Hand-over after the visit to the screening lab

The lab runs plate readers, stackers and storage racks round one bench, and staff carry the plates between them by hand. They want a robot arm that moves standard microplates (ANSI/SLAS, 127.76 x 85.48 mm). Two integrators want the same, so plan for 100 a year.

**Work**
- Payload 1.2 kg: their own gripper at 0.7 kg, and 0.5 kg of labware.
- Nests lie all round, 250 to 480 mm from the robot's centre line.
- 800 mm of vertical travel. At its lowest, the gripper flange is no more than 110 mm above the bench.
- Speeds: 750 mm/s vertically, 180°/s round the centre line, 720°/s for turning the plate.
- It must turn on in either direction without ever unwinding.
- A plate returns to its nest within 0.5 mm, also after the gripper's holder has been off.

**Room**
- Height up to 1,250 mm. The robot may fill a 200 mm circle on the bench, the arm aside.
- Under 25 kg, to be carried in by hand.

**Given interfaces**
- Bench plate: four M6 screws from below on a 120 mm circle, and two 6 mm pins on that circle, 165° apart.
- Gripper: four M4 on 43 x 20 mm, a 3 mm pin 12 mm from the centre, a 10-pole M12 connector in the centre.
- Supply: 42 V, 320 W, with a braking clamp.
- The lab's two-channel stop button and reset.

**Safety**
- People load plates beside it. Category 1 stop, at rest within 0.3 s.
- The arm must not sink when power fails.
- After a stop, staff must be able to move it up or down by hand.
- Fingers must not reach the drives from outside (ISO 13857).
- No loose cables outside. White, wipeable, no sharp edges.

**Cost**
Works cost under €8,000. They won't pay for tooling that 100 a year can't carry.

# The design

**1. What the stretched arm asks of the bench**
The payload is 12 N. I budget 0.5 kg for the wrist, 1.2 kg for the forearm and 3.9 kg for carriage and upper link. At full reach the moment is 12 x 0.541 + 4.9 x 0.541 + 11.8 x 0.461 + 38 x 0.15 = about 20 N m. The robot's own weight on a 75 mm foot radius resists 19.5 x 9.81 x 0.075 = 14 N m, so it would tip. The four M6 must hold it.

**2. The whole column turns**
- A six-axis arm covering 800 mm of height at 480 mm radius needs √(400² + 480²) = 625 mm of reach, and several joints that carry weight and need brakes.
- A fixed column with the shoulder on the lift needs a bearing round the column, and lifts the shoulder drive too. 
- I turn the column on its base. Its slot always faces along the arm, and the ring round it only slides. The column is 150 mm across and the ring 180 mm, inside the 200 mm circle.

**3. A long link, a short forearm, slung below**
The forearm must pass the column, or the elbow can't turn endlessly. With a plate centred under the wrist (half diagonal 77 mm), the links must differ by more than 75 + 77 = 152 mm. The nearest nest allows 250 mm at most. I take 381 and 160 mm: the wrist reaches from 221 to 541 mm. Equal links would fold the wrist into the column.

The forearm hangs under the upper link, which brings the gripper face down to 93.5 mm. On top, it would need a wrist long enough to hang past the upper link, and that would strike the link on folding.

**4. Shoulder: the one strain-wave set**
I estimate 1.1 kg m² stretched and loaded. At 360°/s² that asks 7 N m. A 2:1 belt and a 50:1 set, used as 51:1, make 102:1, so a 0.17 N m motor gives 0.17 x 102 x 0.7 = 12 N m. At 180°/s it runs at 3,060 rpm. Belts alone lose: even 7 N m on a 60-tooth 3GT pulley (28.6 mm radius) is 245 N, against the 180 N I allow on a 9 mm belt, and 102:1 would take three stages. One 80 x 120 x 16 crossed-roller ring takes weight and tilt.

**5. Lift: belt, brake, buffers**
- A 16 mm screw of 16 mm lead would need 2,800 rpm, too close to the 3,000 or so at which its core, 900 mm long, whirls. A steel-corded HTD 5M belt, 15 mm wide, on an 18-tooth pulley needs 500 rpm.
- The motor gives 0.55 x 5 x 0.87 / 0.0143 = 167 N, which I rate at 165 N. Arm and payload weigh about 70 N, and 2 m/s² adds 19 kg x 2 = 38 N, the rotor's inertia counted in.
- The spring-applied brake sits on the pulley shaft, so it holds if the motor's belt breaks: 3.2 / 0.0143 = 223 N.
- Each end has a 10 J buffer. A full-speed overrun brings 5.4 J, the weight 0.7 J and a driving motor 2.5 J: 8.6 J.
- Two size 15 rails carry four blocks, 60 mm apart in height: 20 / 0.06 / 2 = 170 N a block, which is little for their rating of over 5 kN.

**6. Elbow and wrist: belts, for cost**
Both axes are vertical, so weight doesn't turn them and neither needs a brake. Stock belts and mostly stock pulleys replace two more strain-wave sets.

| | Elbow | Wrist |
|---|---|---|
| Stages | 3 x 3.75 x 4.29 = 48.2 | 4 x 5.14 = 20.6 |
| Rated | 0.1 x 48.2 x 0.88 = 4.2, taken as 4 N m | 0.055 x 20.6 x 0.9 = 1.0 N m |
| Needed (estimate) | 3.7 N m | 0.7 N m |
| Speed | 360°/s | 720°/s |

The elbow's last belt limits its peak to 5 N m: 5 / 0.0286 = 175 N of 180.

Both joints share one set of pieces: a hollow shaft in two 30 x 42 x 7 bearings, 11.5 mm between centres. The elbow's 3.6 N m puts about 315 N on each. The last belt's two runs together pull with up to 250 N, 11.5 mm above the upper one, which adds up to 500 N there.

**7. A slot meant to keep fingers out**
The neck is 26 mm wide in a 30 mm slot. A hollow strip stands behind the slot and runs through the carriage. Its edges leave 7.9 mm to the shell, and the belt lies over 25 mm behind; ISO 13857 asks 20 mm for slots up to 8 mm. That leaves 0.1 mm for tolerances, and below the ring the carriage's buffer rib passes 12 mm from the gap. The strip's edges must come within 6 mm of the shell, where 10 mm is enough; that takes a slimmer cable duct.

**8. Endless turning and a safe stop**
- Slip rings at shoulder, elbow and wrist carry power and bus. In the column an energy chain bends the 4 mm cable at R30. A servo board beside each motor keeps the wires through the rings few.
- The moves above take about 80 + 22 + 23 + 9 = 134 W of mechanical power, or 160 W with the losses of gears and belts. The motors' own losses have to be added before this is held against the 320 W. The power stages bear 52 V, which leaves 10 V for the rise on braking.
- On a stop all drives brake at once, and relays cut the gate supply 0.4 s later. Stopping the falling lift in 0.2 s takes 19 kg x 3.75 m/s² + 70 N = 141 N.
- A button in the upper link's flank frees the lift brake while it is held. The hand that presses it bears the arm.

**9. Positions that survive service**
Absolute encoders read the three turning outputs, past the belts' play: 17 bits are 0.026 mm at 541 mm. The tool mount sits on two dowels, one in a hole and one in a slot, and fits one way round only.

**10. Made without moulds**
At 100 a year a casting's tooling costs more than it saves, and the bearing seats would still be machined. Links are milled from 6061-T6 with 3 to 4 mm walls; inside corners of 5.5 and 6.5 mm admit 10 and 12 mm cutters. The spine earns an extrusion die: from solid it would start as a 55 x 102 x 976 mm bar of 15 kg, mostly chips.

**Making**
- Turned: foot, drum, turntable, clamp rings, wrist drum, housings, spacers, joint pulleys, top cap; shafts and cable tube in stainless 303.
- Milled: links, covers, decks, carriage, neck, end plates, blocks, tool mount.
- Extruded 6063-T6, then sawn and machined: spine, slot strip. The shell is slit tube.
- Laser-cut: wrist disc. Routed white polycarbonate: rims. Nylon powder: cable duct. Reflowed on FR4: four servo boards and the interface board.
- Outside aluminium is painted white, and so are the slot strip and the end plates, which show in the slot; seats and threads are masked. The tool mount is black anodised.

**Bought**
Motors, brake, strain-wave set, bearings, rails and blocks, belts, stock pulleys, encoders, slip rings, chain, buffers, connectors.

**Assembly**
1. Build gear, roller ring and turntable into the drum; add base deck with motor, slip ring and board.
2. Plug the looms with the foot 100 mm away, then close it.
3. Stand the spine on the turntable; add rails, lift drive, belt, carriage, chain, strip and top plate.
4. Lower the shell, which springs over the end plates; screw the neck on through the slot.
5. Lower the ring over the column. Lift in the elbow drive, built on the bench, and close the link.
6. Add forearm, wrist drive, wrist drum and mount.

**Service**
Underside covers bare the arm's boards and belt settings. A 5 mm pin through carriage and spine holds the arm at one height. The shell lifts off at any arm height.

**Check**
- Payload 1.2 kg: met by the torques above, with its centre near the wrist axis; the elbow's brief 3.7 N m counts against its peak of 5.
- Nests at 250 to 480 mm: met, 221 to 541 mm.
- Travel 800 mm: met, 805 between the buffers. Lowest flange 93.5 mm: met.
- Speeds: met by ratio, at about 2,500 to 3,100 motor rpm; to be run loaded.
- Endless turning: met on all three rotary axes.
- 0.5 mm return: to be tested. The lift is read at its motor, so belt stretch counts.
- Height 1,120 mm: met. 200 mm circle: met by the robot itself, 180 mm at the ring. The sockets at the back leave about 20 mm for the cable plugs: angled ones must be found that fit, or the buyer asked for more room.
- Under 25 kg: estimated 19.5 kg, to be weighed.
- Bench, gripper, supply and stop interfaces: met in holes, pins, poles and voltage. The buyer has yet to say whether the clamp stays under the power stages' 52 V.
- Stop in 0.3 s: designed for 0.2 s, to be tested. It is hardest with the arm stretched, when the shoulder's braking also loads the elbow. The masses above, taken as points, then ask 15.7 x 0.191 + 31.4 x 0.051 = 4.6 of its 5 N m: too close, so a longer ramp within the 0.3 s has to be worked out.
- No sinking: met at rest, 223 N against 70 N. If power fails on the way down at full speed, the arm runs on for about 60 mm (estimate). Nothing catches it if the lift belt itself breaks. The carriage must get a catch that grips the spine as soon as the belt goes slack; its drop has to be tested, and it takes room in the column.
- Moving by hand: met while the supply is live, missed without it: one then pushes up against the brake with about 290 N. A small battery must then feed the release button alone, so that a trapped hand can be freed; on the logic supply it could keep the brake open when the power fails. Its charge has to be watched; its place, and how it gives the brake's 42 V, have to be worked out.
- Fingers and drives: until the gap is narrowed, missed at the slot. The neck itself still moves in it and needs a risk assessment; collisions are sensed only from motor current. People beside the moving arm aren't protected yet: light curtains or a scanner must open the two-channel stop before anyone reaches the moving arm; their distance follows from the measured stopping time, and loading a plate will halt the robot.
- No outside cables on the arm, exposed outer edges rounded or broken: met. Wipeable: paint and rims are still to be tested with the lab's cleaners. White: met but for the black tool mount, most screws, the button and the sockets; whether these may stay is a question to the buyer. The rims are white, and so are the strip behind the slot and the lugs of the end plates that close the slot's ends: left bare, both would show as metal.
- €8,000: not costed, nor are the dies for spine and slot strip; all need quotes before release. One strain-wave set, mostly stock pulleys, shared joint pieces and no moulds serve it; the catch, the battery and the light curtains or scanner add to it.
- Weak spot: the elbow's last belt has 3% in hand at peak; its maker must confirm the 180 N, or it must be wider.

**Open points**
The model below has none of these yet:
- Needed before release: the narrower gap at the slot, the carriage's catch, the battery for the brake, and the light curtains or scanner.

design.py (build123d, millimetres) builds the pieces and their assembly, and ends with product, the parts list, where each made piece names the folder of its shop programs. Its other words: bodies: what moves as one, the first standing still; joins: how the copies of a body hold; joints: a tree, each at 0 in the pose drawn; stops: copies that meet at the end of a range; couples: gears, screws, belts and cables; cables: drawn only; order: each copy with the way it comes from, and how far; show: about six seconds of the product at work; stands: false if it is held, hung or bolted down; mounted: what a wall, door or bench holds; yearly: how many are made in a year; spec: the ratings, loads, sizes and flows of such a product; drives: what moves each axis; tools: tool points with their payload; unit: two parts of one bought reducer or screw. Part 1 of 4:

FILE: design.py
"""Four-axis microplate robot: a turning column with 800 mm of lift, an elbow and a wrist."""

import math
from functools import cache

from build123d import *


UP, DOWN, OUT, BACK, LEFT, RIGHT = (0, 0, 1), (0, 0, -1), (1, 0, 0), (-1, 0, 0), (0, 1, 0), (0, -1, 0)  # OUT is along the upper link
ON_BASE, CUT = (Align.CENTER, Align.CENTER, Align.MIN), Mode.SUBTRACT


def polar(r, angle):
    return r * math.cos(math.radians(angle)), r * math.sin(math.radians(angle))


def circle_of(count, r, first=0):
    return [polar(r, first + 360 * k / count) for k in range(count)]


def both(*points):
    return [(x, side * y) for x, y in points for side in (1, -1)]


def at_z(points, z):
    return [(x, y, z) for x, y in points]


def at_x(points, x):
    return [(x, y, z) for y, z in points]


def at_y(points, y):
    return [(x, y, z) for x, z in points]


def centres(big, small, pitch, length):
    """Centre distance at which a stock belt is taut on two pulleys."""
    free = (length - (big + small) * pitch / 2) / 4
    return free + math.sqrt(free**2 - ((big - small) * pitch / math.pi) ** 2 / 8)


# ---- Standard sizes: ISO metric screws; 2GT, 3GT and HTD 5M belts
PITCH = {2: 0.4, 2.5: 0.45, 3: 0.5, 4: 0.7, 5: 0.8, 6: 1, 8: 1.25}
CLEAR = {2: 2.4, 2.5: 2.9, 3: 3.4, 4: 4.5, 5: 5.5, 6: 6.6, 8: 9}
HEAD = {2: 3.8, 2.5: 4.5, 3: 5.5, 4: 7, 5: 8.5, 6: 10, 8: 13}
SEAT = {3: 6, 4: 7.5, 5: 9.5, 6: 10.5}
KEY = {2: 1.5, 2.5: 2, 3: 2.5, 4: 3, 5: 4, 6: 5, 8: 6}
SINK = 2.24  # ISO 10642 head, in diameters
CORD_LINE, BELT_BACK = {2: 0.25, 3: 0.38, 5: 0.57}, {2: 0.7, 3: 1.2, 5: 1.7}
GT3_TOOTH, GT3_PLAY, GT3_MOUTH = (1.14, 0.85, 1.52, 0.61), 0.05, 0.3  # 3GT tooth: height, tip radius, flank radius and its centre's offset; the groove's play, and the radius at its mouth
PULLEY_FLANGE, PULLEY_HUB, ARM_FACE, OUTPUT_FACE, FLAT = 0.5, 4.5, 7, 10, 0.5
CROSS_PIN, FEATHER, KEYWAY_DEPTH = (2, 14), (3, 14), 1.8  # ISO 8752 spring pin; DIN 6885 A key
SLIP, BEARING_FIT, BREAK = 0.02, 0.005, 0.3  # taken off a pilot's radius; a bearing's interference on a radius; lead-in
DEBURR = 0.2  # the break on a plate's edges
DOWEL_FLOAT = 0.5  # a dowel's slot is this much longer than wide, and deeper than the pin goes
TENSION = 4  # travel of a belt's adjustment; half of it where a motor slides
PINCH = 0.3  # a bearing's clamp stands this far off its seat, so that its screws press the ring; rings are up to 0.15 narrow

# ---- Outside
COLUMN_R, HEIGHT, FOOT_H, DRUM_R, DRUM_TOP, SEAM = 75, 1120, 36, 74.5, 115.5, 1
RING_R, RING_BORE_R, LINK_Z, LINK_H, LINK_SLOPE = 90, 78, 837, 68, 2.5
UPPER_L, ELBOW_R, UPPER_WAIST, UPPER_BLENDS = 381, 42, [(35, 79), (200, 46.5), (370, 37)], (60, 20)
FORE_L, WRIST_R, FORE_WAIST, FORE_BLENDS, FORE_H = 160, 37, [(15, 34.5), (80, 30.8), (145, 29.2)], (30, 15), 53
EDGE_R, COVER_T, COVER_FROM, LINK_GAP = 2, 5, 58, 2
RIM_R, RIM_T, RIM_GAP, RIM_EDGE = (80, 87.5), 4, 48, 2
WRIST_H, MOUNT = 48, (76, 35, 6)
ROOT_SCREWS, UPPER_POSTS = both((71, 62)), both((349, 29))
COVER_SEAM, SEAM_GAP, MIDDLE_POST = UPPER_L - ELBOW_R - 1, 0.3, [(282, 0)]  # the upper cover ends short of the forearm's round
FORE_POSTS = [*both((25, 27.5), (122.5, 23)), (-35.8, 0)]
SIDE_SCREW_X = (-15, -5, 5, 15)
ELBOW_POSE, MOUNT_POSE, LIFT_RANGE = 175.5, -39, (-635, 170)  # from buffer to buffer: the 800 of lift, and 2.5 beyond each end

# ---- Base
FOOT_FLOOR, FOOT_LEDGE, FOOT_ROOM_R, FOOT_WELL_R, FOOT_BACK, FOOT_SPIGOT = 4, 18, 63, 52, 50, 2
BENCH_HOLES, BENCH_DOWELS = circle_of(4, 60, 45), [polar(60, 0), polar(60, 165)]  # bench face: 4 x M6 on a 120 circle, and 2 dowels of 6 that fit one way round only
FOOT_SCREWS, FOOT_DOWEL, FOOT_SEAT = circle_of(4, 69.5, 45), [polar(69.5, 0)], 28
PANEL, PANEL_Y, PANEL_Z = (110, 24), 62, 21
PANEL_BREAK_ARC = 66  # both lips of the recess are broken over this angle, and run out just short of its floor
SOCKETS = [(x, PANEL_Z) for x in (7, -15, 29)]  # M16 x 1.5 receptacles for supply, bus and stop
DRUM_ROOM_R, WEB_Z, GEAR_Z, ROLLER_Z, CLAMP_R, CLAMP_TOP = 65, 75.5, 84, 96, 71, 118
BOWL_Z, BOWL_STEP = 86, (45, 89)  # the floor of the gear's grease room; no hole goes through it
ROLLER, ROLLER_LANDS = (80, 120, 16), (45.5, 55.5)  # crossed-roller ring RB8016 and the radii of its shoulders
ROLLER_TOP = ROLLER_Z + ROLLER[2]
OUTER_SCREWS, INNER_SCREWS, INNER_T = circle_of(8, 65.5, 22.5), circle_of(6, 35.2, 30), 5
FLEX_R, FLEX_T, FLEX_TUBE_R, FLEX_SCREWS = 35, 3, 21.5, circle_of(8, 32, 22.5)  # size 17 hat-type strain-wave set
SPLINE_R, SPLINE_Z, SPLINE_TOP, SPLINE_SCREWS, WAVE_RATIO = 30, 100, 106.5, circle_of(8, 27, 22.5), 50
INPUT_BEARING, INPUT_SEAL, INPUT_Z, WAVE_R, WAVE_FLAT, WAVE_TOP = (17, 26, 5), (17, 23, 3), 62, 9.5, 8.7, 107  # 6803; lip seal G17 x 23 x 3
INPUT_SPRING = (22.4, 25.6, 2.5)  # wave spring, 4.5 high when free; as fitted it gives 100 N, against the wave generator's 53 N of thrust at the peak torque
INPUT_BORE_R, INPUT_BODY_R, INPUT_SHOULDER_R, INPUT_PULLEY_BORE, INPUT_HUB_ROOM_R = 6, 11, 9.7, 16, 13
HUB_TOP, HUB_SCREWS, HUB_DOWEL = 120.5, circle_of(6, 35), [polar(35, 30)]
TUBE_R, TUBE_BORE_R, TUBE_Z, TUBE_FLANGE, TUBE_SCREWS, TUBE_DOWEL = 5.5, 3.5, 50, (12, 2), circle_of(3, 8.5, 60), [polar(8.5, 0)]
BASE_DECK_Z, BASE_DECK_T, BASE_DECK_R, BASE_POSTS = 59, 4, 63, both(polar(49, 50), polar(49, 125))
BASE_DOWELS, BASE_DOWEL_L = circle_of(2, 56, 110), 24  # they centre and clock the deck in the drum
SHOULDER_BELT, SHOULDER_BELT_Z = (36, 18, 3, 162), 70.5  # teeth, teeth, pitch, length
SHOULDER_MOTOR_X = centres(*SHOULDER_BELT)
SHOULDER_PLATE, SHOULDER_PLATE_SCREWS, SHOULDER_OPENING = (32, 64, 4), both((0, 27)), 29
BASE_ENCODER, BASE_ENCODER_Z, BASE_BUSH_L = (10, 29, 5), 51, 6
SERVICE_HOLES = [(0, INPUT_Z + PULLEY_HUB / 2), (0, BASE_ENCODER_Z + BASE_ENCODER[2] / 2)]  # a straight key's way to two set screws, at the back and plugged
BASE_RING_Z, BASE_RING_TURN, BASE_HEAD_X = 47, 70, -14  # the slip ring's posts stand aside from the key's way
BASE_RING_POSTS = circle_of(2, 19, BASE_RING_TURN)
BASE_BOARD_X, INTERFACE_AT, INTERFACE = -36, (0, -12, 9), (64, 56)
INTERFACE_HOLES, WELL_MARGIN, WELL_LAND, WELL_CORNER = both((-28, 24), (28, 24)), 4, 9, 7
STOP_LAND = 7.5  # the land beside the stop plug is smaller, clear of its pins and track
BASE_WINDOWS, BASE_WINDOW_R = both((0, 41)), 15
PIN_COLLAR, PIN_SEAT = (3, 0.8), (3.2, 1)  # the read head shuts the diamond pin's collar into the deck

# ---- Column and lift
SHELL_T, CAP_T, SLOT_W, LUG_W = 2.5, 3, 30, 26  # the slot faces along the arm and runs from end to end; lugs on the end plates close it there
SHELL_Z, SHELL_TOP, PLUG_R = DRUM_TOP + SEAM, HEIGHT - CAP_T, COLUMN_R - SHELL_T - 0.1
SLOT_EDGE_X, SLOT_BREAK = math.sqrt(COLUMN_R**2 - (SLOT_W / 2) ** 2), 0.5  # the slot's outer edges, and their break
SPINE_Z, SPINE_TOP, PLATE_T, TOP_T = 129, 1105, 10, 11
SHELL_SCREW_ANGLES, SHELL_SCREW_Z = (-18, 18, 90, 162), (SPINE_Z - 4.5, SPINE_TOP + 5)  # flush and white, beside the slot and at the back
CAP_SCREWS, TOP_WINDOWS = both((-15, 20)), {19: [(-44, 0)], 12: both((15, 42), (32, 20))}  # radius and places
WEB_T, PAD_X, PAD_Y, SPINE_Y, FLANGE_T, PORT_R = 4, 8, 29, 47, 3, 5.5
PORTS, SPINE_DOWELS, SPINE_NOTCH = both((-6, 45.5), (-39, 45.5)), both((4, 38)), (28, 17, 6.5)
PORT_SEAT = 7  # the spine's lower screws sink their heads clear of the turntable
RAIL_Y, RAIL, RAIL_Z, RAIL_PITCH = 38, (15, 12.5, 940), 161, 60  # EGR15 profile rail
RAIL_EDGE_Y, RAIL_EDGE_H = RAIL_Y - RAIL[0] / 2, 2.5  # the reference shoulder inside each rail
RAIL_HOLE_Z = [20 + RAIL_PITCH * k for k in range(RAIL[2] // RAIL_PITCH + 1)]
RAIL_SCREWS = [(side * RAIL_Y, RAIL_Z + z) for side in (1, -1) for z in RAIL_HOLE_Z]
BLOCK, BLOCK_HOLES, BLOCK_EDGE = (34, 24, 40.1), [(-13, 0), (13, 0)], (2, 3)  # EGH15SA; width and height of the carriage's reference lip
BLOCKS = both((RAIL_Y, 30), (-RAIL_Y, 30))
CARRIAGE_Z, CARRIAGE_X, LEG_T, LEG_Y, LEG_Z = 868, PAD_X + BLOCK[1], 10, (20.5, 56), (-85, 53)
LOCK_HOLE, LOCK_D = [(-25, -70)], 5.2  # for service, a 5 mm pin through the leg and the spine holds the arm at the height drawn
BRIDGE_Y, BRIDGE_R, CHANNEL_X, NECK_X, TRUNK_WAY_Y, TRUNK_WAY_W = 27, 71, 61, 69, 43, 14
LIP_WAY_X, LIP_WAY_Y = 63.2, 12  # grooves in the bridge for the slot strip's lips
NECK = (52, 26, 34)
NECK_BOLTS, NECK_DOWELS = both((-8.3, 7.5), (8.3, 7.5)), both((0, 12))
LINK_BOLTS, LINK_DOWEL, LINK_SEAT = [(86, 0), (113, 0)], [(99.5, 0)], 7
BLOCK_SCREWS = [(y + a, z + b) for y, z in BLOCKS for a, b in BLOCK_HOLES]
LIFT_Z, LIFT_TEETH, LIFT_SPAN, LIFT_BELT_X, LIFT_BELT_W = 190, 18, 890, 26.5, 15
LIFT_BELT, LIFT_STAGE_X, LIFT_STAGE_FACE = (80, 16, 3, 300), -13.5, 10
LIFT_MOTOR_Z, IDLER_Z = LIFT_Z + centres(*LIFT_BELT), LIFT_Z + LIFT_SPAN
LIFT_BEARING, LIFT_HOUSING_X, LIFT_BOSS_R, LIFT_SHAFT_X = (10, 22, 6, 25, 1.5), (-6, 14.5), 15, (-38, 41.3)  # F6900
LIFT_FLANGE_R, LIFT_HOUSING_SCREWS, LIFT_COLLAR_R, LIFT_FLAT_L = 24, circle_of(4, 19.5, 45), 6.5, 12
LIFT_KEY_X, END_WASHER = (-17.5, 33.5), (4.3, 14, 1.5)
LIFT_PLATE_X, LIFT_PLATE_T, LIFT_PLATE_W, LIFT_PLATE_MARGIN, PILLAR_R, BRAKE_HUB_R = -20, 6, 72, 6, 4.5, 13
LIFT_PILLARS = [(side * 24, z) for side in (1, -1) for z in (LIFT_Z - 40, LIFT_MOTOR_Z + 27)]
BRAKE, BRAKE_SCREWS = (71, 19), circle_of(3, 32, 90)
IDLER_BLOCK, IDLER_SCREWS = (12.5, 34, -18, 20), [(y, z) for y in (-12, 12) for z in (-10, 12)]
JAW_X, JAW_H, JAW_SCREWS = (18, 50), 30, both((46, 10))
STRIP_X, STRIP_W, STRIP_WALL, STRIP_HOLLOW, STRIP_LIP, STRIP_FLOAT = (51, 59.5), 38, 1.5, 24, (62, 2.5), 0.5  # its lips stand under 8 from the shell (ISO 13857)
STRIP_PORTS, STRIP_LOOSE_D = both((sum(STRIP_X) / 2, 15.3)), 4.2  # the second dowel's hole has play
# A hydraulic buffer at each end takes 10 J. A full-speed overrun brings 5.4 J, the weight 0.7 and a motor that drives on 2.5; nothing else meets within 12.
BUFFER_AT, BUFFER_D, BUFFER_L, BUFFER_STROKE, BUFFER_NUT = (51, -36), 12, 50, 10, (14, 4)  # M12 x 1
STRIKER_X, STRIKER_Y, STRIKER_Z = 56, (-43, -30), -53  # the carriage's rib, whose ends meet the buffers
BUFFER_OUT = CARRIAGE_Z + LIFT_RANGE[0] + STRIKER_Z - SPINE_Z, SPINE_TOP - CARRIAGE_Z - LIFT_RANGE[1] - NECK[2] / 2  # their tips, from the end plates
CHAIN_D, CHAIN_R, CHAIN_Y, CHAIN_FIXED_Z, CHAIN_MOVING_Z = 8, 30, 57.5, 600, CARRIAGE_Z - 59  # R30 is 7.5 diameters of its cable
CHAIN_SPARE = 3  # of the chain's moving run stay straight when the lower buffer is bottomed
CHAIN_LOOP_Z = CHAIN_MOVING_Z + (LIFT_RANGE[0] - BUFFER_STROKE) / 2 - CHAIN_SPARE - CHAIN_R  # the loop travels half as far as the carriage
CHAIN_POCKET = (36, 10, 4, 2.5)  # length, width, depth and corners of the loop's room in the column foot
CHAIN_LUG, CHAIN_HOLES, CHAIN_SEAT_Y, CHAIN_SEAT_TOP = (10.5, 13, 1.5), [(7, 3), (7, 10)], 53, -38
LIFT_BOARD_Z, TRUNK_HOLE, TRUNK_HOLE_D, KEY_HOLE_D = 385, [(-24, 660)], 10, 8
EYE, EYE_X, RISER_EYE_Z = (4.5, 5.2, 3), -30, (245, 292)  # open cable eye: height of its middle, bore, stud
RISER_EYES, BRAKE_EYE = [(EYE_X, z) for z in RISER_EYE_Z], [(EYE_X, RISER_EYE_Z[0])]
CHAIN_CABLE_D, ARM_LOOM_D = 4, 3  # the chain's cable, and its cores in a sleeve beyond the carriage's clip
CLIP_W, CLIP_REACH, CLIP_WALL, CLIP_TAB, CLIP_SQUEEZE = 8, 7, 1, 2, 0.3  # cushioned P-clip; its reach is from screw to cable
FIXED_CLIP, MOVING_CLIP, NECK_CLIP = (CLIP_REACH - CHAIN_R, CHAIN_FIXED_Z + 26), (CHAIN_R + CLIP_REACH, -17), LINK_DOWEL[0]  # their screws
DUCT_WAY = [(54.3, 33.4), (63.8, 26), (69, CLIP_REACH), (77, CLIP_REACH)]  # midway between the strip's lip and the shell, and out through the slot
DUCT_GROOVE, DUCT_WALL, DUCT_H, DUCT_BEND = ARM_LOOM_D + 0.2, 1, 5, 3.05 * ARM_LOOM_D
DUCT_TAB_X, DUCT_TAB_T, DUCT_SCREWS = (45, 54), 4, [(49.5, 2), (49.5, 12)]

# ---- Links: heights count from a link's underside
UPPER_WALL, FORE_WALL, COVER_FLOOR, RING_WALL_R, ROOT_X = 4, 3, 2, 88, 76
UPPER_CORNER, FORE_CORNER, BOSS_R = 6.5, 5.5, 4.5
DRIVER_R = 4.5  # the wall is relieved round each cover post, for a nut driver 8 across
RELEASE_ALONG, RELEASE_Z = 0.21, 30  # the lift brake's release, M12 x 0.75, in the upper link's far flank: its share of the way along, and its height
UPPER_CEILING, FORE_CEILING = [(430, 47), (333, 48), (255, 53), (175, 57)], 50  # up to this x, the room is this high
DECK_Z, DECK_TOP, DECK_FROM, DECK_GAP = 21, 26, 128, 0.5
DECK_SCREWS = [*both((146, 47), (275, 32)), *both((UPPER_L + 17.4, 30))]
UPPER_DOWELS, FORE_DOWELS = [(312, -30), (228, 35.5)], [(88, 24), (0, -35.5)]  # the one nearer the joint locates the deck
JOINT_BEARING, JOINT_BEARING_Z = (30, 42, 7), (6, 17.5)  # 6806
JOINT_SEAT = JOINT_BEARING_Z[1] + JOINT_BEARING[2]
HOUSING_R, HOUSING_FLANGE_R, HOUSING_FLANGE_T, HOUSING_LIP_R, HOUSING_SCREWS = 23, 29.5, 4, 19.5, circle_of(4, 26.2, 45)
HOUSING_PILOT, PRELOAD = 2.5, 0.05  # the inner spacer is this much shorter than the outer
SHAFT_FLANGE_R, SHAFT_FLANGE_T, SHAFT_PILOT_R, SHAFT_BORE_R, SHAFT_SHOULDER_R, SHAFT_TOP = 24, 6, 12, 7, 16.5, 32
FLANGE_SCREWS, FLANGE_DOWEL, FLANGE_SEAT = circle_of(4, 19.5, 45), [polar(19.5, 0)], 6
FLANGE_DOWEL_DEPTH, DECK_DOWEL_DEPTH = 4, 3  # blind, so that no pin can drop into a belt
CAP_BOLTS, CAP_DOWEL = circle_of(4, 11.2, 45), [polar(11.2, 0)]
UPPER_BELT_Z, LOWER_BELT_Z, MOTOR_BELT_Z, PULLEY_TOP = 32.5, 6.9, 34, 37.5
ENCODER_RING = (34, 49, 2)
ARM_Z, ARM_T, ARM_POST, ARM_SCREWS, ARM_DOWELS, ARM_SEAT = 40.5, 2.5, (-40, -30.5), both((-35.3, 4.5)), both((-35.3, 10.3)), 37.5
ARM_END, ARM_W, CAPSULE_CAP_D = 8, 27, 9.5
HEAD_X, HEAD_HOLES, HEAD_DOWELS, CAPSULE_HOLES = -21.5, both((-3, 6.5)), both((-3.5, 2.5)), both((0, 9))
LAY_BEARING, LAY_W, LAY_FOOT_T, LAY_POST_T, LAY_ARM_Z, SHIM_T = (8, 16, 5, 18, 1.1), 20, 4, 7, (38.5, 42.5), 0.5  # F688
LAY_BLOCK, FIRST_BLOCK = (12, 14.5), (20.5, 23.5)  # from the shaft to the block's post, and to its screws
LAY_WAIST, LAY_WAIST_R = 17, 5.5  # above the deck the layshaft block's post is narrower, clear of the last belt's teeth
ELBOW_BELTS, WRIST_BELTS = [(60, 20, 3, 255), (60, 16, 3, 240), (60, 14, 2, 192)], [(60, 15, 3, 246), (72, 14, 2, 172)]
ELBOW_LAY_X = [UPPER_L - centres(*ELBOW_BELTS[0]), UPPER_L - centres(*ELBOW_BELTS[0]) - centres(*ELBOW_BELTS[1])]
ELBOW_MOTOR_X = ELBOW_LAY_X[1] - centres(*ELBOW_BELTS[2])
WRIST_LAY_X = FORE_L - centres(*WRIST_BELTS[0])
WRIST_MOTOR_X = WRIST_LAY_X - centres(*WRIST_BELTS[1])
BELT_ROOM = 1.5  # the forearm's bosses are flatted this far clear of the wrist belt's back
MOTOR_PLATE, MOTOR_PLATE_T, MOTOR_PLATE_SCREWS = (-20, 26, -31, 31), 3, both((-15, 26), (22, 22))
ELBOW_EYE, ELBOW_EYES, WRIST_EYE, WRIST_EYES = (18, 3.2, 5), both((297, 22)), (21, 3.2, 5), both((88, 14))  # they keep the cables off pulleys and rotors
ELBOW_BOARD_X, WRIST_BOARD_X = 151, -1
ELBOW_WINDOW, WRIST_WINDOW = (188, 208, 32), (34, 49, 11)  # cable windows in both edges of a deck: from, to, how near its middle
ELBOW_OPENING, WRIST_OPENING = (ELBOW_BOARD_X - 13, ELBOW_BOARD_X + 13, -38, 38, 6), (-19, 17, -24, 24, 8)  # to lighten the decks
WRIST_BOSS, DISC_HOLE_R = (19, 22, 4), 8.5
WRIST_WALL, DISC_T, MOUNT_SCREWS = 2.5, 2, both((-29.5, 7), (29.5, 7))
MOUNT_DOWELS, MOUNT_DOWEL_DEPTH = [(-29.5, 0), (31.5, 0)], 6  # from the drum through the disc; the mount fits one way round only
TOOL_HOLES, TOOL_DOWEL = both((-21.5, 10), (21.5, 10)), [(12, 0)]  # tool face: 4 x M4, a dowel of 3 and an M12 x 1 socket

# ---- Flat brushless motors: diameter, length, shaft diameter and length, pilot, screw size and circle
SHOULDER_MOTOR, LIFT_MOTOR = (43, 33, 6, 20, 16, 3, 22), (60, 38, 8, 19, 20, 4, 43)
ELBOW_MOTOR, WRIST_MOTOR = (43, 22, 4, 20, 16, 3, 22), (43, 17, 4, 21, 16, 3, 22)
GLAND_Z = -7

# ---- Boards
BOARD_T, SERVO, SERVO_HOLES, BOARD_GAP, BASE_BOARD_GAP = 1.6, (56, 44), both((-24.5, 18.5), (24.5, 18.5)), 3, 10
BOARD_CORNER, SERVO_HOLE_D, INTERFACE_HOLE_D = 3, 2.7, 3.2
PLUG_L, PLUG_H, PLUG_PITCH, PLUG_RIM, PLUG_PINS, PLUG_PEG = 18, 7.4, 2.5, 1.72, -8, (1.68, 1.7)  # Nano-Fit, mated; its header's first row and its pegs, from the middle
SIGNAL_PLUG, BRAKE_PLUG = (4.4, 10.8, 5), (4.4, 5.8, 5)  # GH 6 and GH 2, mated
SERVO_POWER = [(24, -2.3, 0, 8), (24, 9.75, 0, 8), (24, -11.85, 0, 4)]  # trunk in, trunk out, motor: place, the way it faces, poles
SERVO_SIGNAL, SERVO_BRAKE, SERVO_RELEASE = both((-24.6, 7.4)), (17.6, -18.75), (-17, 12.45)
STAGE, STAGE_AT, SINK_SIZE, SINK_AT, SINK_FINS = (11, 15.9, 3.5), (1, -7.2), (19, 19, 10), (1, -8.8), 6  # the power stage, and its heat sink on shoulder and lift
INTERFACE_POWER = [(-17.5, -12, -90, 8), (1.4, 24, 90, 8), (11, 24, 90, 4), (19.4, 24, 90, 6)]  # to the slip ring, to servo 1, supply, stop
INTERFACE_BUS = (-10.8, 24)


# ======== Features ========
HOLES = []  # the hole table of the pieces built so far


def rod(r, z0, z1, at=((0, 0),), mode=Mode.ADD):
    with Locations(*at_z(at, z0)):
        Cylinder(r, z1 - z0, align=ON_BASE, mode=mode)


def block(x0, x1, y0, y1, z0, z1, mode=Mode.ADD):
    with Locations((x0, y0, z0)):
        Box(x1 - x0, y1 - y0, z1 - z0, align=Align.MIN, mode=mode)


def pad(sketch, z0, z1, mode=Mode.ADD, plane=Plane.XY):
    extrude(plane.offset(z0) * sketch, z1 - z0, dir=plane.z_dir, mode=mode)


def facing(points, way):
    """Places at the points, with -z along the way."""
    return [Plane(p, z_dir=-Vector(way)).location for p in points]


def drilled(points, way, d, depth, seat=None, sink=None, kind="drill", blind=False, pitch=None):
    """Holes from the points along the way. seat: diameter and depth of a counterbore; sink: diameter of a countersink."""
    with Locations(*facing(points, way)):
        rod(d / 2, -depth, 0, mode=CUT)
        if seat:
            rod(seat[0] / 2, -seat[1], 0, mode=CUT)
        if sink:
            Cone(d / 2, sink / 2, (sink - d) / 2, align=(Align.CENTER, Align.CENTER, Align.MAX), mode=CUT)
        if blind:
            core, deeper = (d - pitch, 2 * pitch) if pitch else (d - 0.2, 0.6)
            rod(core / 2, -depth - deeper, -depth, mode=CUT)
    HOLES.extend(dict(at=p, way=way, d=d, depth=depth, seat=seat, sink=sink, kind=kind, blind=blind, pitch=pitch) for p in points)


def cleared(points, way, m, depth, seat=None):
    drilled(points, way, CLEAR[m], depth, seat=seat and (SEAT[m], seat))


def sunk(points, way, m, depth):
    drilled(points, way, CLEAR[m], depth, sink=SINK * m)


def tapped(points, way, m, depth, blind=True, pitch=None):
    drilled(points, way, m, depth, kind="tap", blind=blind, pitch=pitch or PITCH[m])


def reamed(points, way, d, depth, blind=True):
    drilled(points, way, d, depth, kind="ream", blind=blind, sink=d + 2 * BREAK)


def contour(profile):
    """The corners (r, z) of a turned section; a third number chamfers that corner."""
    points = []
    for before, here, after in zip(profile[-1:] + profile, profile, profile[1:] + profile[:1]):
        for other in (before, after) if len(here) > 2 else (here,):
            step = here[2] / math.dist(here[:2], other[:2]) if len(here) > 2 else 0
            points.append(tuple(a + (b - a) * step for a, b in zip(here[:2], other[:2])))
    return points


def section(profile):
    with BuildSketch(Plane.XZ, mode=Mode.PRIVATE) as sketch:
        Polygon(*contour(profile), align=None)
    return sketch.sketch


def turned(profile, mode=Mode.ADD):
    revolve(section(profile), Axis.Z, mode=mode)


def sharp(sketch):
    """The corners of a sketch at which its edges don't run on smoothly."""
    found = []
    for vertex in sketch.vertices():
        ways = [e.tangent_at(end) for e in sketch.edges() for end in (0, 1) if (e.position_at(end) - Vector(vertex)).length < 1e-3]
        if ways[0].cross(ways[1]).length > 0.02:
            found.append(vertex)
    return found


def slots(points, width, turn=0, travel=TENSION):
    with BuildSketch(mode=Mode.PRIVATE) as sketch:
        with Locations(*points):
            SlotCenterToCenter(travel, width, rotation=turn)
    return sketch.sketch


def slotted(point, toward, way, d, depth, blind=True):
    """The seat of a dowel that only clocks a piece: a slot that points at the dowel or pilot that locates it, so that their distance may scatter."""
    plane = Plane(point, x_dir=Vector(toward) - Vector(point), z_dir=-Vector(way))
    plan, depth = slots([(0, 0)], d + SLIP, travel=DOWEL_FLOAT), depth + DOWEL_FLOAT * blind
    pad(plan, -depth, 0, CUT, plane)
    extrude(plane.offset(-BREAK) * plan, BREAK, dir=plane.z_dir, taper=-45, mode=CUT)
    HOLES.append(dict(at=point, way=way, d=d + SLIP, depth=depth, seat=None, sink=d + SLIP + 2 * BREAK, kind="slot", blind=blind, along=tuple(plane.x_dir)))


def dowelled(points, way, d, depth, blind=True):
    """The seats of a pair of dowels: a reamed hole, and a slot."""
    reamed(points[:1], way, d, depth, blind)
    slotted(points[1], points[0], way, d, depth, blind)


def clocked(points, way, d, depth, blind=True):
    """The seat of the one dowel beside a pilot on the z axis."""
    slotted(points[0], (0, 0, points[0][2]), way, d, depth, blind)


def plate(x0, x1, y0, y1, r):
    with BuildSketch(mode=Mode.PRIVATE) as sketch:
        with Locations(((x0 + x1) / 2, (y0 + y1) / 2)):
            RectangleRounded(x1 - x0, y1 - y0, r)
    return sketch.sketch


def shifted(points, a, b=0):
    return [(x + a, y + b) for x, y in points]


def motor_holes(motor, first=0):
    return circle_of(3, motor[6] / 2, first)


def motor_slots(motor, x, y=0, turn=0):
    """The slots in which a motor's pilot and screws slide to tension its belt."""
    return [slots([(x, y)], motor[4] + 0.1, turn, TENSION / 2), slots(shifted(motor_holes(motor, turn), x, y), CLEAR[motor[5]], turn, TENSION / 2)]


def tip_radius(teeth, pitch):
    return teeth * pitch / (2 * math.pi) - CORD_LINE[pitch]


def groove(pitch):
    return 0.6 * pitch, 0.42 * pitch


def toothed(teeth, pitch):
    width, depth = groove(pitch)
    with BuildSketch(mode=Mode.PRIVATE) as sketch:
        Circle(tip_radius(teeth, pitch))
        with PolarLocations(tip_radius(teeth, pitch), teeth):
            SlotOverall(2 * depth, width, mode=CUT)
    return sketch.sketch


def gt3_toothed(teeth):
    """A 3GT pulley in plan. Each groove is the belt's tooth and its play: two flank arcs, a round bottom, and a radius on either side of the mouth."""
    height, tip, flank, aside = GT3_TOOTH
    rim, flank_depth = tip_radius(teeth, 3), height - tip - math.sqrt((flank - tip) ** 2 - aside**2)
    with BuildSketch(mode=Mode.PRIVATE) as gap:
        for side, mode in ((1, Mode.ADD), (-1, Mode.INTERSECT)):
            with Locations((-flank_depth, side * aside)):
                Circle(flank + GT3_PLAY, mode=mode)
        fillet(gap.vertices().sort_by(Axis.X)[0], tip + GT3_PLAY)
    with BuildSketch(mode=Mode.PRIVATE) as sketch:
        Circle(rim)
        with PolarLocations(rim, teeth):
            add(gap.sketch, mode=CUT)
        fillet([v for v in sketch.vertices() if math.hypot(v.X, v.Y) > rim - 0.001], GT3_MOUTH)
    return sketch.sketch


# ======== Base ========
FOOT = [(0, 0), (COLUMN_R, 0, 0.5), (COLUMN_R, FOOT_H, BREAK), (DRUM_ROOM_R - SLIP, FOOT_H), (DRUM_ROOM_R - SLIP, FOOT_H + FOOT_SPIGOT, 0.5), (0, FOOT_H + FOOT_SPIGOT)]


def foot_room(r):
    with BuildSketch(mode=Mode.PRIVATE) as room:
        Circle(r)
        with Locations((0, FOOT_BACK - (FOOT_ROOM_R - r) / 2 + r)):
            Rectangle(2 * r, 2 * r, mode=CUT)
        fillet(sharp(room.sketch_local), 8)
    return room.sketch


def make_foot():
    """With the robot off the bench and its four screws out, it draws 100 away on its two looms, which are then unplugged; that bares both boards of the base and the shoulder belt's setting.
    Overloads trip self-resetting fuses, so it stays shut in use."""
    bosses = shifted(INTERFACE_HOLES, *INTERFACE_AT[:2])
    with BuildPart() as foot:
        turned(FOOT)
        pad(foot_room(FOOT_ROOM_R), FOOT_LEDGE, FOOT_H + FOOT_SPIGOT, CUT)
        pad(foot_room(FOOT_WELL_R), INTERFACE_AT[2], FOOT_LEDGE, CUT)
        with BuildSketch(Plane.XY.offset(FOOT_FLOOR)) as well:
            RectangleRounded(INTERFACE[0] + 2 * WELL_MARGIN, INTERFACE[1] - 2 * WELL_LAND, WELL_CORNER)
            RectangleRounded(INTERFACE[0] - 2 * WELL_LAND, INTERFACE[1] + 2 * WELL_MARGIN, WELL_CORNER)
            for x, y in ((WELL_MARGIN, -STOP_LAND), (-STOP_LAND, WELL_MARGIN)):
                add(plate(0, INTERFACE[0] / 2 + x, 0, INTERFACE[1] / 2 + y, WELL_CORNER))
        extrude(Pos(*INTERFACE_AT[:2]) * well.sketch, INTERFACE_AT[2] - FOOT_FLOOR, mode=CUT)
        pad(plate(-PANEL[0] / 2, PANEL[0] / 2, PANEL_Z - PANEL[1] / 2, PANEL_Z + PANEL[1] / 2, 6.5), -COLUMN_R, -PANEL_Y, CUT, Plane.XZ)
        lips = [(COLUMN_R + a * BREAK, PANEL_Z + side * (PANEL[1] / 2 + (1 + a) * BREAK)) for side, a in ((-1, -1), (-1, 1), (1, 1), (1, -1))]
        revolve(Rot(0, 0, 90 - PANEL_BREAK_ARC / 2) * section(lips), Axis.Z, PANEL_BREAK_ARC, mode=CUT)
        tapped(at_y(SOCKETS, PANEL_Y), RIGHT, 16, 19, pitch=1.5)
        tapped(at_z(bosses, INTERFACE_AT[2]), DOWN, 3, 5.5)
        cleared(at_z(FOOT_SCREWS, 0), UP, 4, FOOT_H, seat=FOOT_SEAT)
        tapped(at_z(BENCH_HOLES, 0), UP, 6, 12)
        reamed(at_z(BENCH_DOWELS, 0), UP, 6, 8)
        reamed(at_z(FOOT_DOWEL, FOOT_H), DOWN, 4, 6)
    return foot.part


INPUT_SEAT_R, INPUT_LIP_R = INPUT_BEARING[1] / 2, INPUT_SEAL[1] / 2  # H7: the outer rings slide in; the bore under the lower one is the seal's seat
DRUM = [(INPUT_LIP_R, WEB_Z, BREAK), (DRUM_ROOM_R, WEB_Z), (DRUM_ROOM_R, FOOT_H, 0.5), (DRUM_R, FOOT_H, BREAK), (DRUM_R, DRUM_TOP, BREAK), (CLAMP_R, DRUM_TOP, BREAK), (CLAMP_R, ROLLER_TOP - PINCH),
        (ROLLER[1] / 2, ROLLER_TOP - PINCH, 0.5), (ROLLER[1] / 2, ROLLER_Z), (ROLLER_LANDS[1], ROLLER_Z), (ROLLER_LANDS[1], BOWL_STEP[1]), BOWL_STEP, (BOWL_STEP[0], BOWL_Z), (FLEX_R, BOWL_Z, BREAK), (FLEX_R, GEAR_Z),
        (INPUT_SEAT_R, GEAR_Z, BREAK), (INPUT_SEAT_R, GEAR_Z - INPUT_BEARING[2]), (INPUT_LIP_R, GEAR_Z - INPUT_BEARING[2])]


def make_drum():
    with BuildPart() as drum:
        turned(DRUM)
        tapped(at_z(OUTER_SCREWS, ROLLER_TOP - PINCH), DOWN, 4, 10)
        tapped(at_z(FLEX_SCREWS, GEAR_Z), DOWN, 3, 6)
        tapped(at_z(BASE_POSTS, WEB_Z), UP, 4, 10)
        reamed(at_z(BASE_DOWELS, WEB_Z), UP, 5, BASE_DECK_Z + BASE_DOWEL_L - WEB_Z)
        tapped(at_y(SERVICE_HOLES, DRUM_R), RIGHT, 6, DRUM_R - DRUM_ROOM_R + 0.5, blind=False)
        tapped(at_z(FOOT_SCREWS, FOOT_H), UP, 4, 10)
        clocked(at_z(FOOT_DOWEL, FOOT_H), UP, 4, 5)
    return drum.part


CLAMP_PLAY = 0.1  # off the outer clamp's radius: it presses the roller ring and centres nothing
OUTER_CLAMP = [(ROLLER_LANDS[1], ROLLER_TOP, BREAK), (CLAMP_R - CLAMP_PLAY, ROLLER_TOP, 0.5), (CLAMP_R - CLAMP_PLAY, CLAMP_TOP, 0.5), (ROLLER_LANDS[1], CLAMP_TOP, BREAK)]


def make_outer_clamp():
    """Holds the roller ring down; its rim stands up into the column shell as the labyrinth's lip."""
    with BuildPart() as ring:
        turned(OUTER_CLAMP)
        cleared(at_z(OUTER_SCREWS, CLAMP_TOP), DOWN, 4, CLAMP_TOP - ROLLER_TOP, seat=4)
    return ring.part


INNER_CLAMP = [(SPLINE_R + 0.5, ROLLER_Z - INNER_T, BREAK), (ROLLER_LANDS[0], ROLLER_Z - INNER_T, BREAK), (ROLLER_LANDS[0], ROLLER_Z, BREAK), (SPLINE_R + 0.5, ROLLER_Z, BREAK)]


def make_inner_clamp():
    with BuildPart() as ring:
        turned(INNER_CLAMP)
        sunk(at_z(INNER_SCREWS, ROLLER_Z - INNER_T), UP, 3, INNER_T)
    return ring.part


# The upper input bearing holds the wave generator. The spring on its outer ring presses the whole shaft, through both bearings, onto the drum's shoulder.
INPUT_BEARING_Z, INPUT_SPRING_Z = (GEAR_Z - INPUT_BEARING[2], WAVE_TOP), WAVE_TOP + INPUT_BEARING[2]
INPUT_SEAT_TOP = INPUT_SPRING_Z + INPUT_SPRING[2]
TURNTABLE = [(SPLINE_R, ROLLER_Z + PINCH, BREAK), (ROLLER[0] / 2, ROLLER_Z + PINCH, 0.5), (ROLLER[0] / 2, ROLLER_TOP), (ROLLER_LANDS[0] - SLIP, ROLLER_TOP), (ROLLER_LANDS[0] - SLIP, HUB_TOP, 0.5), (TUBE_R, HUB_TOP),
             (TUBE_R, INPUT_SEAT_TOP), (INPUT_SEAT_R, INPUT_SEAT_TOP), (INPUT_SEAT_R, SPLINE_TOP, BREAK), (SPLINE_R, SPLINE_TOP)]


def make_turntable():
    with BuildPart() as table:
        turned(TURNTABLE)
        tapped(at_z(INNER_SCREWS, ROLLER_Z + PINCH), UP, 3, 7.5)
        tapped(at_z(SPLINE_SCREWS, SPLINE_TOP), UP, 3, 7)
        tapped(at_z(HUB_SCREWS, HUB_TOP), DOWN, 5, 10.5)
        tapped(at_z(TUBE_SCREWS, HUB_TOP), DOWN, 2.5, HUB_TOP - INPUT_SEAT_TOP, blind=False)
        reamed(at_z(TUBE_DOWEL, HUB_TOP), DOWN, 2, 4)
        reamed(at_z(HUB_DOWEL, HUB_TOP), DOWN, 4, 6)
    return table.part


INPUT_R, INPUT_PULLEY_R = INPUT_BEARING[0] / 2 + BEARING_FIT, (INPUT_PULLEY_BORE - SLIP) / 2
INPUT_STOP_Z = SHOULDER_BELT_Z + ARM_FACE / 2 + PULLEY_FLANGE
INPUT_SHAFT = [(INPUT_BORE_R, INPUT_Z), (INPUT_PULLEY_R, INPUT_Z, 0.5), (INPUT_PULLEY_R, INPUT_STOP_Z), (INPUT_R - 0.25, INPUT_STOP_Z), (INPUT_R, INPUT_STOP_Z + 0.7), (INPUT_R, GEAR_Z), (INPUT_SHOULDER_R, GEAR_Z), (INPUT_SHOULDER_R, GEAR_Z + 1), (INPUT_BODY_R, GEAR_Z + 1), (INPUT_BODY_R, SPLINE_Z), (WAVE_R - SLIP / 2, SPLINE_Z),
               (WAVE_R - SLIP / 2, WAVE_TOP), (INPUT_R, WAVE_TOP), (INPUT_R, ROLLER_TOP + 1, 0.5), (INPUT_BORE_R, ROLLER_TOP + 1)]
INPUT_FLATS = [(INPUT_PULLEY_BORE / 2 - FLAT, INPUT_Z, INPUT_Z + 6), (WAVE_FLAT, SPLINE_Z, WAVE_TOP)]


def flats(places):
    """Flats on a shaft's +x side: distance from the axis, from, to."""
    for x, z0, z1 in places:
        block(x, x + 5, -8, 8, z0, z1, CUT)


def make_input_shaft():
    with BuildPart() as shaft:
        turned(INPUT_SHAFT)
        flats(INPUT_FLATS)
    return shaft.part


TUBE_END_R, TUBE_FLAT, TUBE_STOP_Z = BASE_ENCODER[0] / 2 - SLIP, BASE_ENCODER[0] / 2 - FLAT, BASE_ENCODER_Z + BASE_ENCODER[2]
CABLE_TUBE = [(TUBE_BORE_R, TUBE_Z), (TUBE_END_R, TUBE_Z, BREAK), (TUBE_END_R, TUBE_STOP_Z), (TUBE_R - SLIP, TUBE_STOP_Z), (TUBE_R - SLIP, HUB_TOP), (TUBE_FLANGE[0], HUB_TOP), (TUBE_FLANGE[0], HUB_TOP + TUBE_FLANGE[1], BREAK), (TUBE_BORE_R, HUB_TOP + TUBE_FLANGE[1], 0.5)]


def make_cable_tube():
    """Keeps the trunk off the spinning input shaft, and brings the column's angle down to the encoder: a dowel clocks it on the turntable, and its flat clocks the ring."""
    with BuildPart() as tube:
        turned(CABLE_TUBE)
        block(-TUBE_R, TUBE_R, -TUBE_R, -TUBE_FLAT, TUBE_Z, TUBE_STOP_Z, CUT)
        cleared(at_z(TUBE_SCREWS, HUB_TOP + TUBE_FLANGE[1]), DOWN, 2.5, TUBE_FLANGE[1])
        clocked(at_z(TUBE_DOWEL, HUB_TOP + TUBE_FLANGE[1]), DOWN, 2, TUBE_FLANGE[1], blind=False)
    return tube.part


BASE_BOARD_HOLES = [(BASE_BOARD_X + y, x) for x, y in SERVO_HOLES]


def make_base_deck():
    """Two dowels in the drum keep it, and so the read head, in place against the belt's pull."""
    with BuildPart() as deck:
        rod(BASE_DECK_R, 0, BASE_DECK_T)
        pad(slots([(SHOULDER_MOTOR_X, 0)], SHOULDER_OPENING, travel=TENSION / 2), 0, BASE_DECK_T, CUT)
        rod(BASE_WINDOW_R, 0, BASE_DECK_T, BASE_WINDOWS, CUT)
        rod(INPUT_HUB_ROOM_R, 0, BASE_DECK_T, mode=CUT)
        cleared(at_z(BASE_POSTS, BASE_DECK_T), DOWN, 4, BASE_DECK_T)
        cleared(at_z(shifted(HEAD_HOLES, BASE_HEAD_X), BASE_DECK_T), DOWN, 2, BASE_DECK_T)
        reamed(at_z(shifted(HEAD_DOWELS[:1], BASE_HEAD_X), BASE_DECK_T), DOWN, 2, BASE_DECK_T, blind=False)
        drilled(at_z(shifted(HEAD_DOWELS[1:], BASE_HEAD_X), 0), UP, 2, BASE_DECK_T, seat=PIN_SEAT, kind="ream")
        dowelled(at_z(BASE_DOWELS, BASE_DECK_T), DOWN, 5, BASE_DECK_T, blind=False)
        tapped(at_z(BASE_BOARD_HOLES, BASE_DECK_T), DOWN, 2.5, BASE_DECK_T, blind=False)
        tapped(at_z(BASE_RING_POSTS, BASE_DECK_T), DOWN, 2.5, BASE_DECK_T, blind=False)
        tapped(at_z(shifted(SHOULDER_PLATE_SCREWS, SHOULDER_MOTOR_X), BASE_DECK_T), DOWN, 4, BASE_DECK_T, blind=False)
    return deck.part


def make_shoulder_plate():
    """Slides under the base deck with the motor; its two screws set the belt from below."""
    long, wide, thick = SHOULDER_PLATE
    with BuildPart() as carrier:
        pad(plate(-long / 2, long / 2, -wide / 2, wide / 2, 10), 0, thick)
        pad(slots(SHOULDER_PLATE_SCREWS, CLEAR[4], travel=TENSION / 2), 0, thick, CUT)
        drilled([(0, 0, thick)], DOWN, SHOULDER_MOTOR[4] + 0.1, thick)
        cleared(at_z(motor_holes(SHOULDER_MOTOR), thick), DOWN, 3, thick)
    return carrier.part


# ======== Column and lift ========
def shell_screws(z, r):
    """Place and way of each screw round the column."""
    return [((*polar(r, angle), z), (*polar(-1, angle), 0)) for angle in SHELL_SCREW_ANGLES]


def end_plate():
    """The shell is drawn onto its round; the lug stands in the shell's slot."""
    with BuildSketch(mode=Mode.PRIVATE) as sketch:
        Circle(COLUMN_R)
        Rectangle(COLUMN_R, LUG_W, align=(Align.MIN, Align.CENTER), mode=Mode.INTERSECT)
        Circle(PLUG_R)
        fillet([v for v in sharp(sketch.sketch_local) if math.hypot(v.X, v.Y) < PLUG_R + 1], 2.1)
    return sketch.sketch


def make_column_foot():
    z0, (length, wide, deep, corner) = SPINE_Z - PLATE_T, CHAIN_POCKET
    with BuildPart() as foot:
        pad(end_plate(), z0, SPINE_Z)
        rod(ROLLER_LANDS[0], z0, HUB_TOP, mode=CUT)
        rod(TUBE_FLANGE[0] + 1, z0, SPINE_Z, mode=CUT)
        pad(plate(-length / 2, length / 2, CHAIN_Y - wide / 2, CHAIN_Y + wide / 2, corner), SPINE_Z - deep, SPINE_Z, CUT)
        cleared(at_z(HUB_SCREWS, SPINE_Z), DOWN, 5, SPINE_Z - HUB_TOP, seat=5)
        clocked(at_z(HUB_DOWEL, SPINE_Z), DOWN, 4, SPINE_Z - HUB_TOP, blind=False)
        dowelled(at_z(SPINE_DOWELS, SPINE_Z), DOWN, 4, 5)
        reamed(at_z(STRIP_PORTS, SPINE_Z), DOWN, 4, 5)
        tapped([(*BUFFER_AT, SPINE_Z)], DOWN, BUFFER_D, PLATE_T, blind=False, pitch=1)
        cleared(at_z(PORTS, z0), UP, 5, PLATE_T, seat=PORT_SEAT)
        for point, way in shell_screws(SHELL_SCREW_Z[0], PLUG_R):
            tapped([point], way, 3, 7)
    return foot.part


def spine_section(stock=0):
    """The extruded channel: rail pads in front, screw ports in the flanges. stock: what is milled off the pads and their shoulders."""
    with BuildSketch(mode=Mode.PRIVATE) as sketch:
        half = [(WEB_T, PAD_Y - 1), (PAD_X + RAIL_EDGE_H, PAD_Y - 1), (PAD_X + RAIL_EDGE_H, RAIL_EDGE_Y + stock), (PAD_X + stock, RAIL_EDGE_Y + stock), (PAD_X + stock, SPINE_Y),
                (PORTS[2][0], SPINE_Y), (PORTS[2][0], SPINE_Y - FLANGE_T), (PORTS[0][0], SPINE_Y - FLANGE_T), (0, SPINE_Y - FLANGE_T - 2)]
        Polygon(*half, *[(x, -y) for x, y in half[::-1]], align=None)
        with Locations(*PORTS):
            Circle(PORT_R)
            Circle((5 - PITCH[5]) / 2, mode=CUT)
    return sketch.sketch


LIFT_BOARD_HOLES = [(y, LIFT_BOARD_Z + x) for x, y in SERVO_HOLES]
CHAIN_SCREWS, MOVING_CHAIN_SCREWS = shifted(CHAIN_HOLES, -CHAIN_R, CHAIN_FIXED_Z), shifted(CHAIN_HOLES, CHAIN_R, CHAIN_MOVING_Z - CARRIAGE_Z)


def make_spine():
    with BuildPart() as spine:
        pad(spine_section(), SPINE_Z, SPINE_TOP)
        pad(plate(-SPINE_NOTCH[0] / 2, SPINE_NOTCH[0] / 2, SPINE_Z - 10, SPINE_Z + SPINE_NOTCH[1], SPINE_NOTCH[2]), 0, WEB_T, CUT, Plane.YZ)
        pad(slots(shifted(IDLER_SCREWS, 0, IDLER_Z), CLEAR[4], 90), 0, WEB_T, CUT, Plane.YZ)
        with Locations(Plane.YZ):
            rod(LIFT_BOSS_R, 0, WEB_T, [(0, LIFT_Z)], CUT)
        tapped(at_x(RAIL_SCREWS, PAD_X), BACK, 4, PAD_X, blind=False)
        cleared(at_x(shifted(LIFT_HOUSING_SCREWS, 0, LIFT_Z) + LIFT_PILLARS, WEB_T), BACK, 4, WEB_T)
        drilled(at_x(shifted(motor_holes(LIFT_MOTOR, -90), 0, LIFT_MOTOR_Z), WEB_T), BACK, KEY_HOLE_D, WEB_T)  # the key's way to the motor's screws
        drilled(at_x(shifted(LOCK_HOLE, 0, CARRIAGE_Z), WEB_T), BACK, LOCK_D, WEB_T)
        tapped(at_x(LIFT_BOARD_HOLES, WEB_T), BACK, 2.5, WEB_T, blind=False)
        tapped(at_y(RISER_EYES, -SPINE_Y), LEFT, 3, FLANGE_T, blind=False)
        tapped(at_y(BRAKE_EYE, SPINE_Y), RIGHT, 3, FLANGE_T, blind=False)
        cleared(at_y([*CHAIN_SCREWS, FIXED_CLIP], SPINE_Y), RIGHT, 3, FLANGE_T)
        drilled(at_y(TRUNK_HOLE, SPINE_Y), RIGHT, TRUNK_HOLE_D, FLANGE_T, sink=TRUNK_HOLE_D + 1)
        tapped(at_z(PORTS, SPINE_Z), UP, 5, 15)
        tapped(at_z(PORTS, SPINE_TOP), DOWN, 5, 15)
        reamed(at_z(SPINE_DOWELS, SPINE_Z), UP, 4, 6)
    return spine.part

def make_column_shell():
    """Slit from end to end, so that it springs over the end plates whatever the tube's tolerance. With its cap and screws off it lifts right off, past the neck, at any height of the arm."""
    with BuildPart() as shell:
        rod(COLUMN_R, SHELL_Z, SHELL_TOP)
        chamfer(shell.edges().filter_by(GeomType.CIRCLE), BREAK)
        rod(COLUMN_R - SHELL_T, SHELL_Z, SHELL_TOP, mode=CUT)
        with BuildSketch(Plane.XY.offset(SHELL_Z)):
            half = [(0, SLOT_W / 2), (SLOT_EDGE_X - SLOT_BREAK, SLOT_W / 2), (COLUMN_R, SLOT_W / 2 + SLOT_BREAK + COLUMN_R - SLOT_EDGE_X)]
            Polygon(*half, *[(x, -y) for x, y in half[::-1]], align=None)
        extrude(amount=SHELL_TOP - SHELL_Z, dir=UP, mode=CUT)
        for z in SHELL_SCREW_Z:
            for point, way in shell_screws(z, COLUMN_R):
                sunk([point], way, 3, SHELL_T + 0.5)
    return shell.part


JACK_SCREW = [(WEB_T + IDLER_BLOCK[0] / 2, 0)]


def make_top_plate():
    z1 = SPINE_TOP + TOP_T
    with BuildPart() as top:
        pad(end_plate(), SPINE_TOP, z1)
        for r, places in TOP_WINDOWS.items():
            rod(r, SPINE_TOP, z1, places, CUT)
        cleared(at_z(PORTS, z1), DOWN, 5, TOP_T, seat=6)
        cleared(at_z(JACK_SCREW + STRIP_PORTS, z1), DOWN, 4, TOP_T, seat=5)
        tapped(at_z(CAP_SCREWS, z1), DOWN, 4, TOP_T, blind=False)
        tapped([(*BUFFER_AT, z1)], DOWN, BUFFER_D, TOP_T, blind=False, pitch=1)
        for point, way in shell_screws(SHELL_SCREW_Z[1], PLUG_R):
            tapped([point], way, 3, 7)
    return top.part


TOP_CAP = [(0, SPINE_TOP + TOP_T), (PLUG_R - 0.3, SPINE_TOP + TOP_T, BREAK), (PLUG_R - 0.3, SHELL_TOP), (COLUMN_R, SHELL_TOP), (COLUMN_R, HEIGHT, 1), (0, HEIGHT)]


def make_top_cap():
    with BuildPart() as cap:
        turned(TOP_CAP)
        sunk(at_z(CAP_SCREWS, HEIGHT), DOWN, 4, HEIGHT - SPINE_TOP - TOP_T)
    return cap.part


def strip_section():
    """A hollow extrusion with a lip and a screw port along each edge."""
    back, front = STRIP_X
    with BuildSketch(mode=Mode.PRIVATE) as sketch:
        half = [(back, STRIP_W / 2), (STRIP_LIP[0], STRIP_W / 2), (STRIP_LIP[0], STRIP_W / 2 - STRIP_LIP[1]), (front, STRIP_W / 2 - STRIP_LIP[1])]
        Polygon(*half, *[(x, -y) for x, y in half[::-1]], align=None)
        fillet(sketch.vertices(), 0.8)
        add(plate(back + STRIP_WALL, front - STRIP_WALL, -STRIP_HOLLOW / 2, STRIP_HOLLOW / 2, 1.5), mode=CUT)
        with Locations(*STRIP_PORTS):
            Circle((4 - PITCH[4]) / 2, mode=CUT)
    return sketch.sketch


def make_slot_strip():
    """The stiff guard behind the slot; it runs through the carriage, hangs from the top plate and stands on two dowels: one locates it, the other only keeps it from twisting."""
    with BuildPart() as strip:
        pad(strip_section(), SPINE_Z + STRIP_FLOAT, SPINE_TOP)
        tapped(at_z(STRIP_PORTS, SPINE_TOP), DOWN, 4, 12)
        reamed(at_z(STRIP_PORTS[:1], SPINE_Z + STRIP_FLOAT), UP, 4, 7)
        drilled(at_z(STRIP_PORTS[1:], SPINE_Z + STRIP_FLOAT), UP, STRIP_LOOSE_D, 7, sink=STRIP_LOOSE_D + 2 * BREAK)
    return strip.part


LIFT_SEAT_R = LIFT_BEARING[1] / 2  # H7: the outer rings slide in as far as their flanges
LIFT_HOUSING = [(LIFT_SEAT_R, LIFT_HOUSING_X[0], BREAK), (LIFT_FLANGE_R, LIFT_HOUSING_X[0], BREAK), (LIFT_FLANGE_R, 0), (LIFT_BOSS_R - SLIP, 0), (LIFT_BOSS_R - SLIP, LIFT_HOUSING_X[1], 0.5), (LIFT_SEAT_R, LIFT_HOUSING_X[1], BREAK)]


def make_lift_housing():
    with BuildPart() as housing:
        turned(LIFT_HOUSING)
        tapped(at_z(LIFT_HOUSING_SCREWS, LIFT_HOUSING_X[0]), UP, 4, -LIFT_HOUSING_X[0], blind=False)
    return housing.part


LIFT_JOURNAL, LIFT_COLLAR = LIFT_HOUSING_X[0] - LIFT_BEARING[4], LIFT_HOUSING_X[1] + LIFT_BEARING[4]
LIFT_SHAFT_R, LIFT_PULLEY_R = LIFT_BEARING[0] / 2 + BEARING_FIT, (LIFT_BEARING[0] - SLIP) / 2
LIFT_SHAFT = [(0, LIFT_SHAFT_X[0]), (LIFT_PULLEY_R, LIFT_SHAFT_X[0], 0.5), (LIFT_PULLEY_R, LIFT_JOURNAL - SHIM_T), (LIFT_SHAFT_R, LIFT_JOURNAL), (LIFT_SHAFT_R, LIFT_COLLAR), (LIFT_COLLAR_R, LIFT_COLLAR),
              (LIFT_COLLAR_R, LIFT_COLLAR + 1.5), (LIFT_PULLEY_R, LIFT_COLLAR + 1.5), (LIFT_PULLEY_R, LIFT_SHAFT_X[1], 0.5), (0, LIFT_SHAFT_X[1])]
LIFT_FLATS, KEYWAY_X = [(LIFT_BEARING[0] / 2 - FLAT, LIFT_SHAFT_X[0], LIFT_SHAFT_X[0] + LIFT_FLAT_L)], LIFT_BEARING[0] / 2 - KEYWAY_DEPTH


def key_plan(places):
    return slots([(0, z) for z in places], FEATHER[0], 90, FEATHER[1] - FEATHER[0])


def make_lift_shaft():
    """Both pulleys are keyed; the flat drives the brake's disc."""
    with BuildPart() as shaft:
        turned(LIFT_SHAFT)
        flats(LIFT_FLATS)
        pad(key_plan(LIFT_KEY_X), KEYWAY_X, LIFT_COLLAR_R, CUT, Plane.YZ)
        tapped([(0, 0, LIFT_SHAFT_X[1])], DOWN, 4, 8)
    return shaft.part


def make_lift_plate():
    """Carries motor and brake behind the belt stage; z out of the spine."""
    back = LIFT_PLATE_X - LIFT_PLATE_T
    with BuildPart() as carrier:
        pad(plate(-LIFT_PLATE_W / 2, LIFT_PLATE_W / 2, LIFT_PILLARS[0][1] - LIFT_PLATE_MARGIN, LIFT_PILLARS[1][1] + LIFT_PLATE_MARGIN, 10), back, LIFT_PLATE_X)
        rod(PILLAR_R, LIFT_PLATE_X, 0, LIFT_PILLARS)
        for sketch in motor_slots(LIFT_MOTOR, 0, LIFT_MOTOR_Z, -90):
            pad(sketch, back, LIFT_PLATE_X, CUT)
        rod(BRAKE_HUB_R, back, LIFT_PLATE_X, [(0, LIFT_Z)], CUT)
        tapped(at_z(LIFT_PILLARS, 0), DOWN, 4, 10)
        tapped(at_z(shifted(BRAKE_SCREWS, 0, LIFT_Z), back), UP, 3, LIFT_PLATE_T, blind=False)
    return carrier.part


def make_idler_block():
    """Slides on the spine's web under the jack screw; z out of the spine."""
    thick, wide, low, high = IDLER_BLOCK
    with BuildPart() as slider:
        pad(plate(-wide / 2, wide / 2, low, high, 2), 0, thick)
        tapped([(0, 0, thick)], DOWN, 8, thick, blind=False)
        tapped(at_z(IDLER_SCREWS, thick), DOWN, 4, thick, blind=False)
        tapped([(0, high, thick / 2)], RIGHT, 4, 11)
    return slider.part
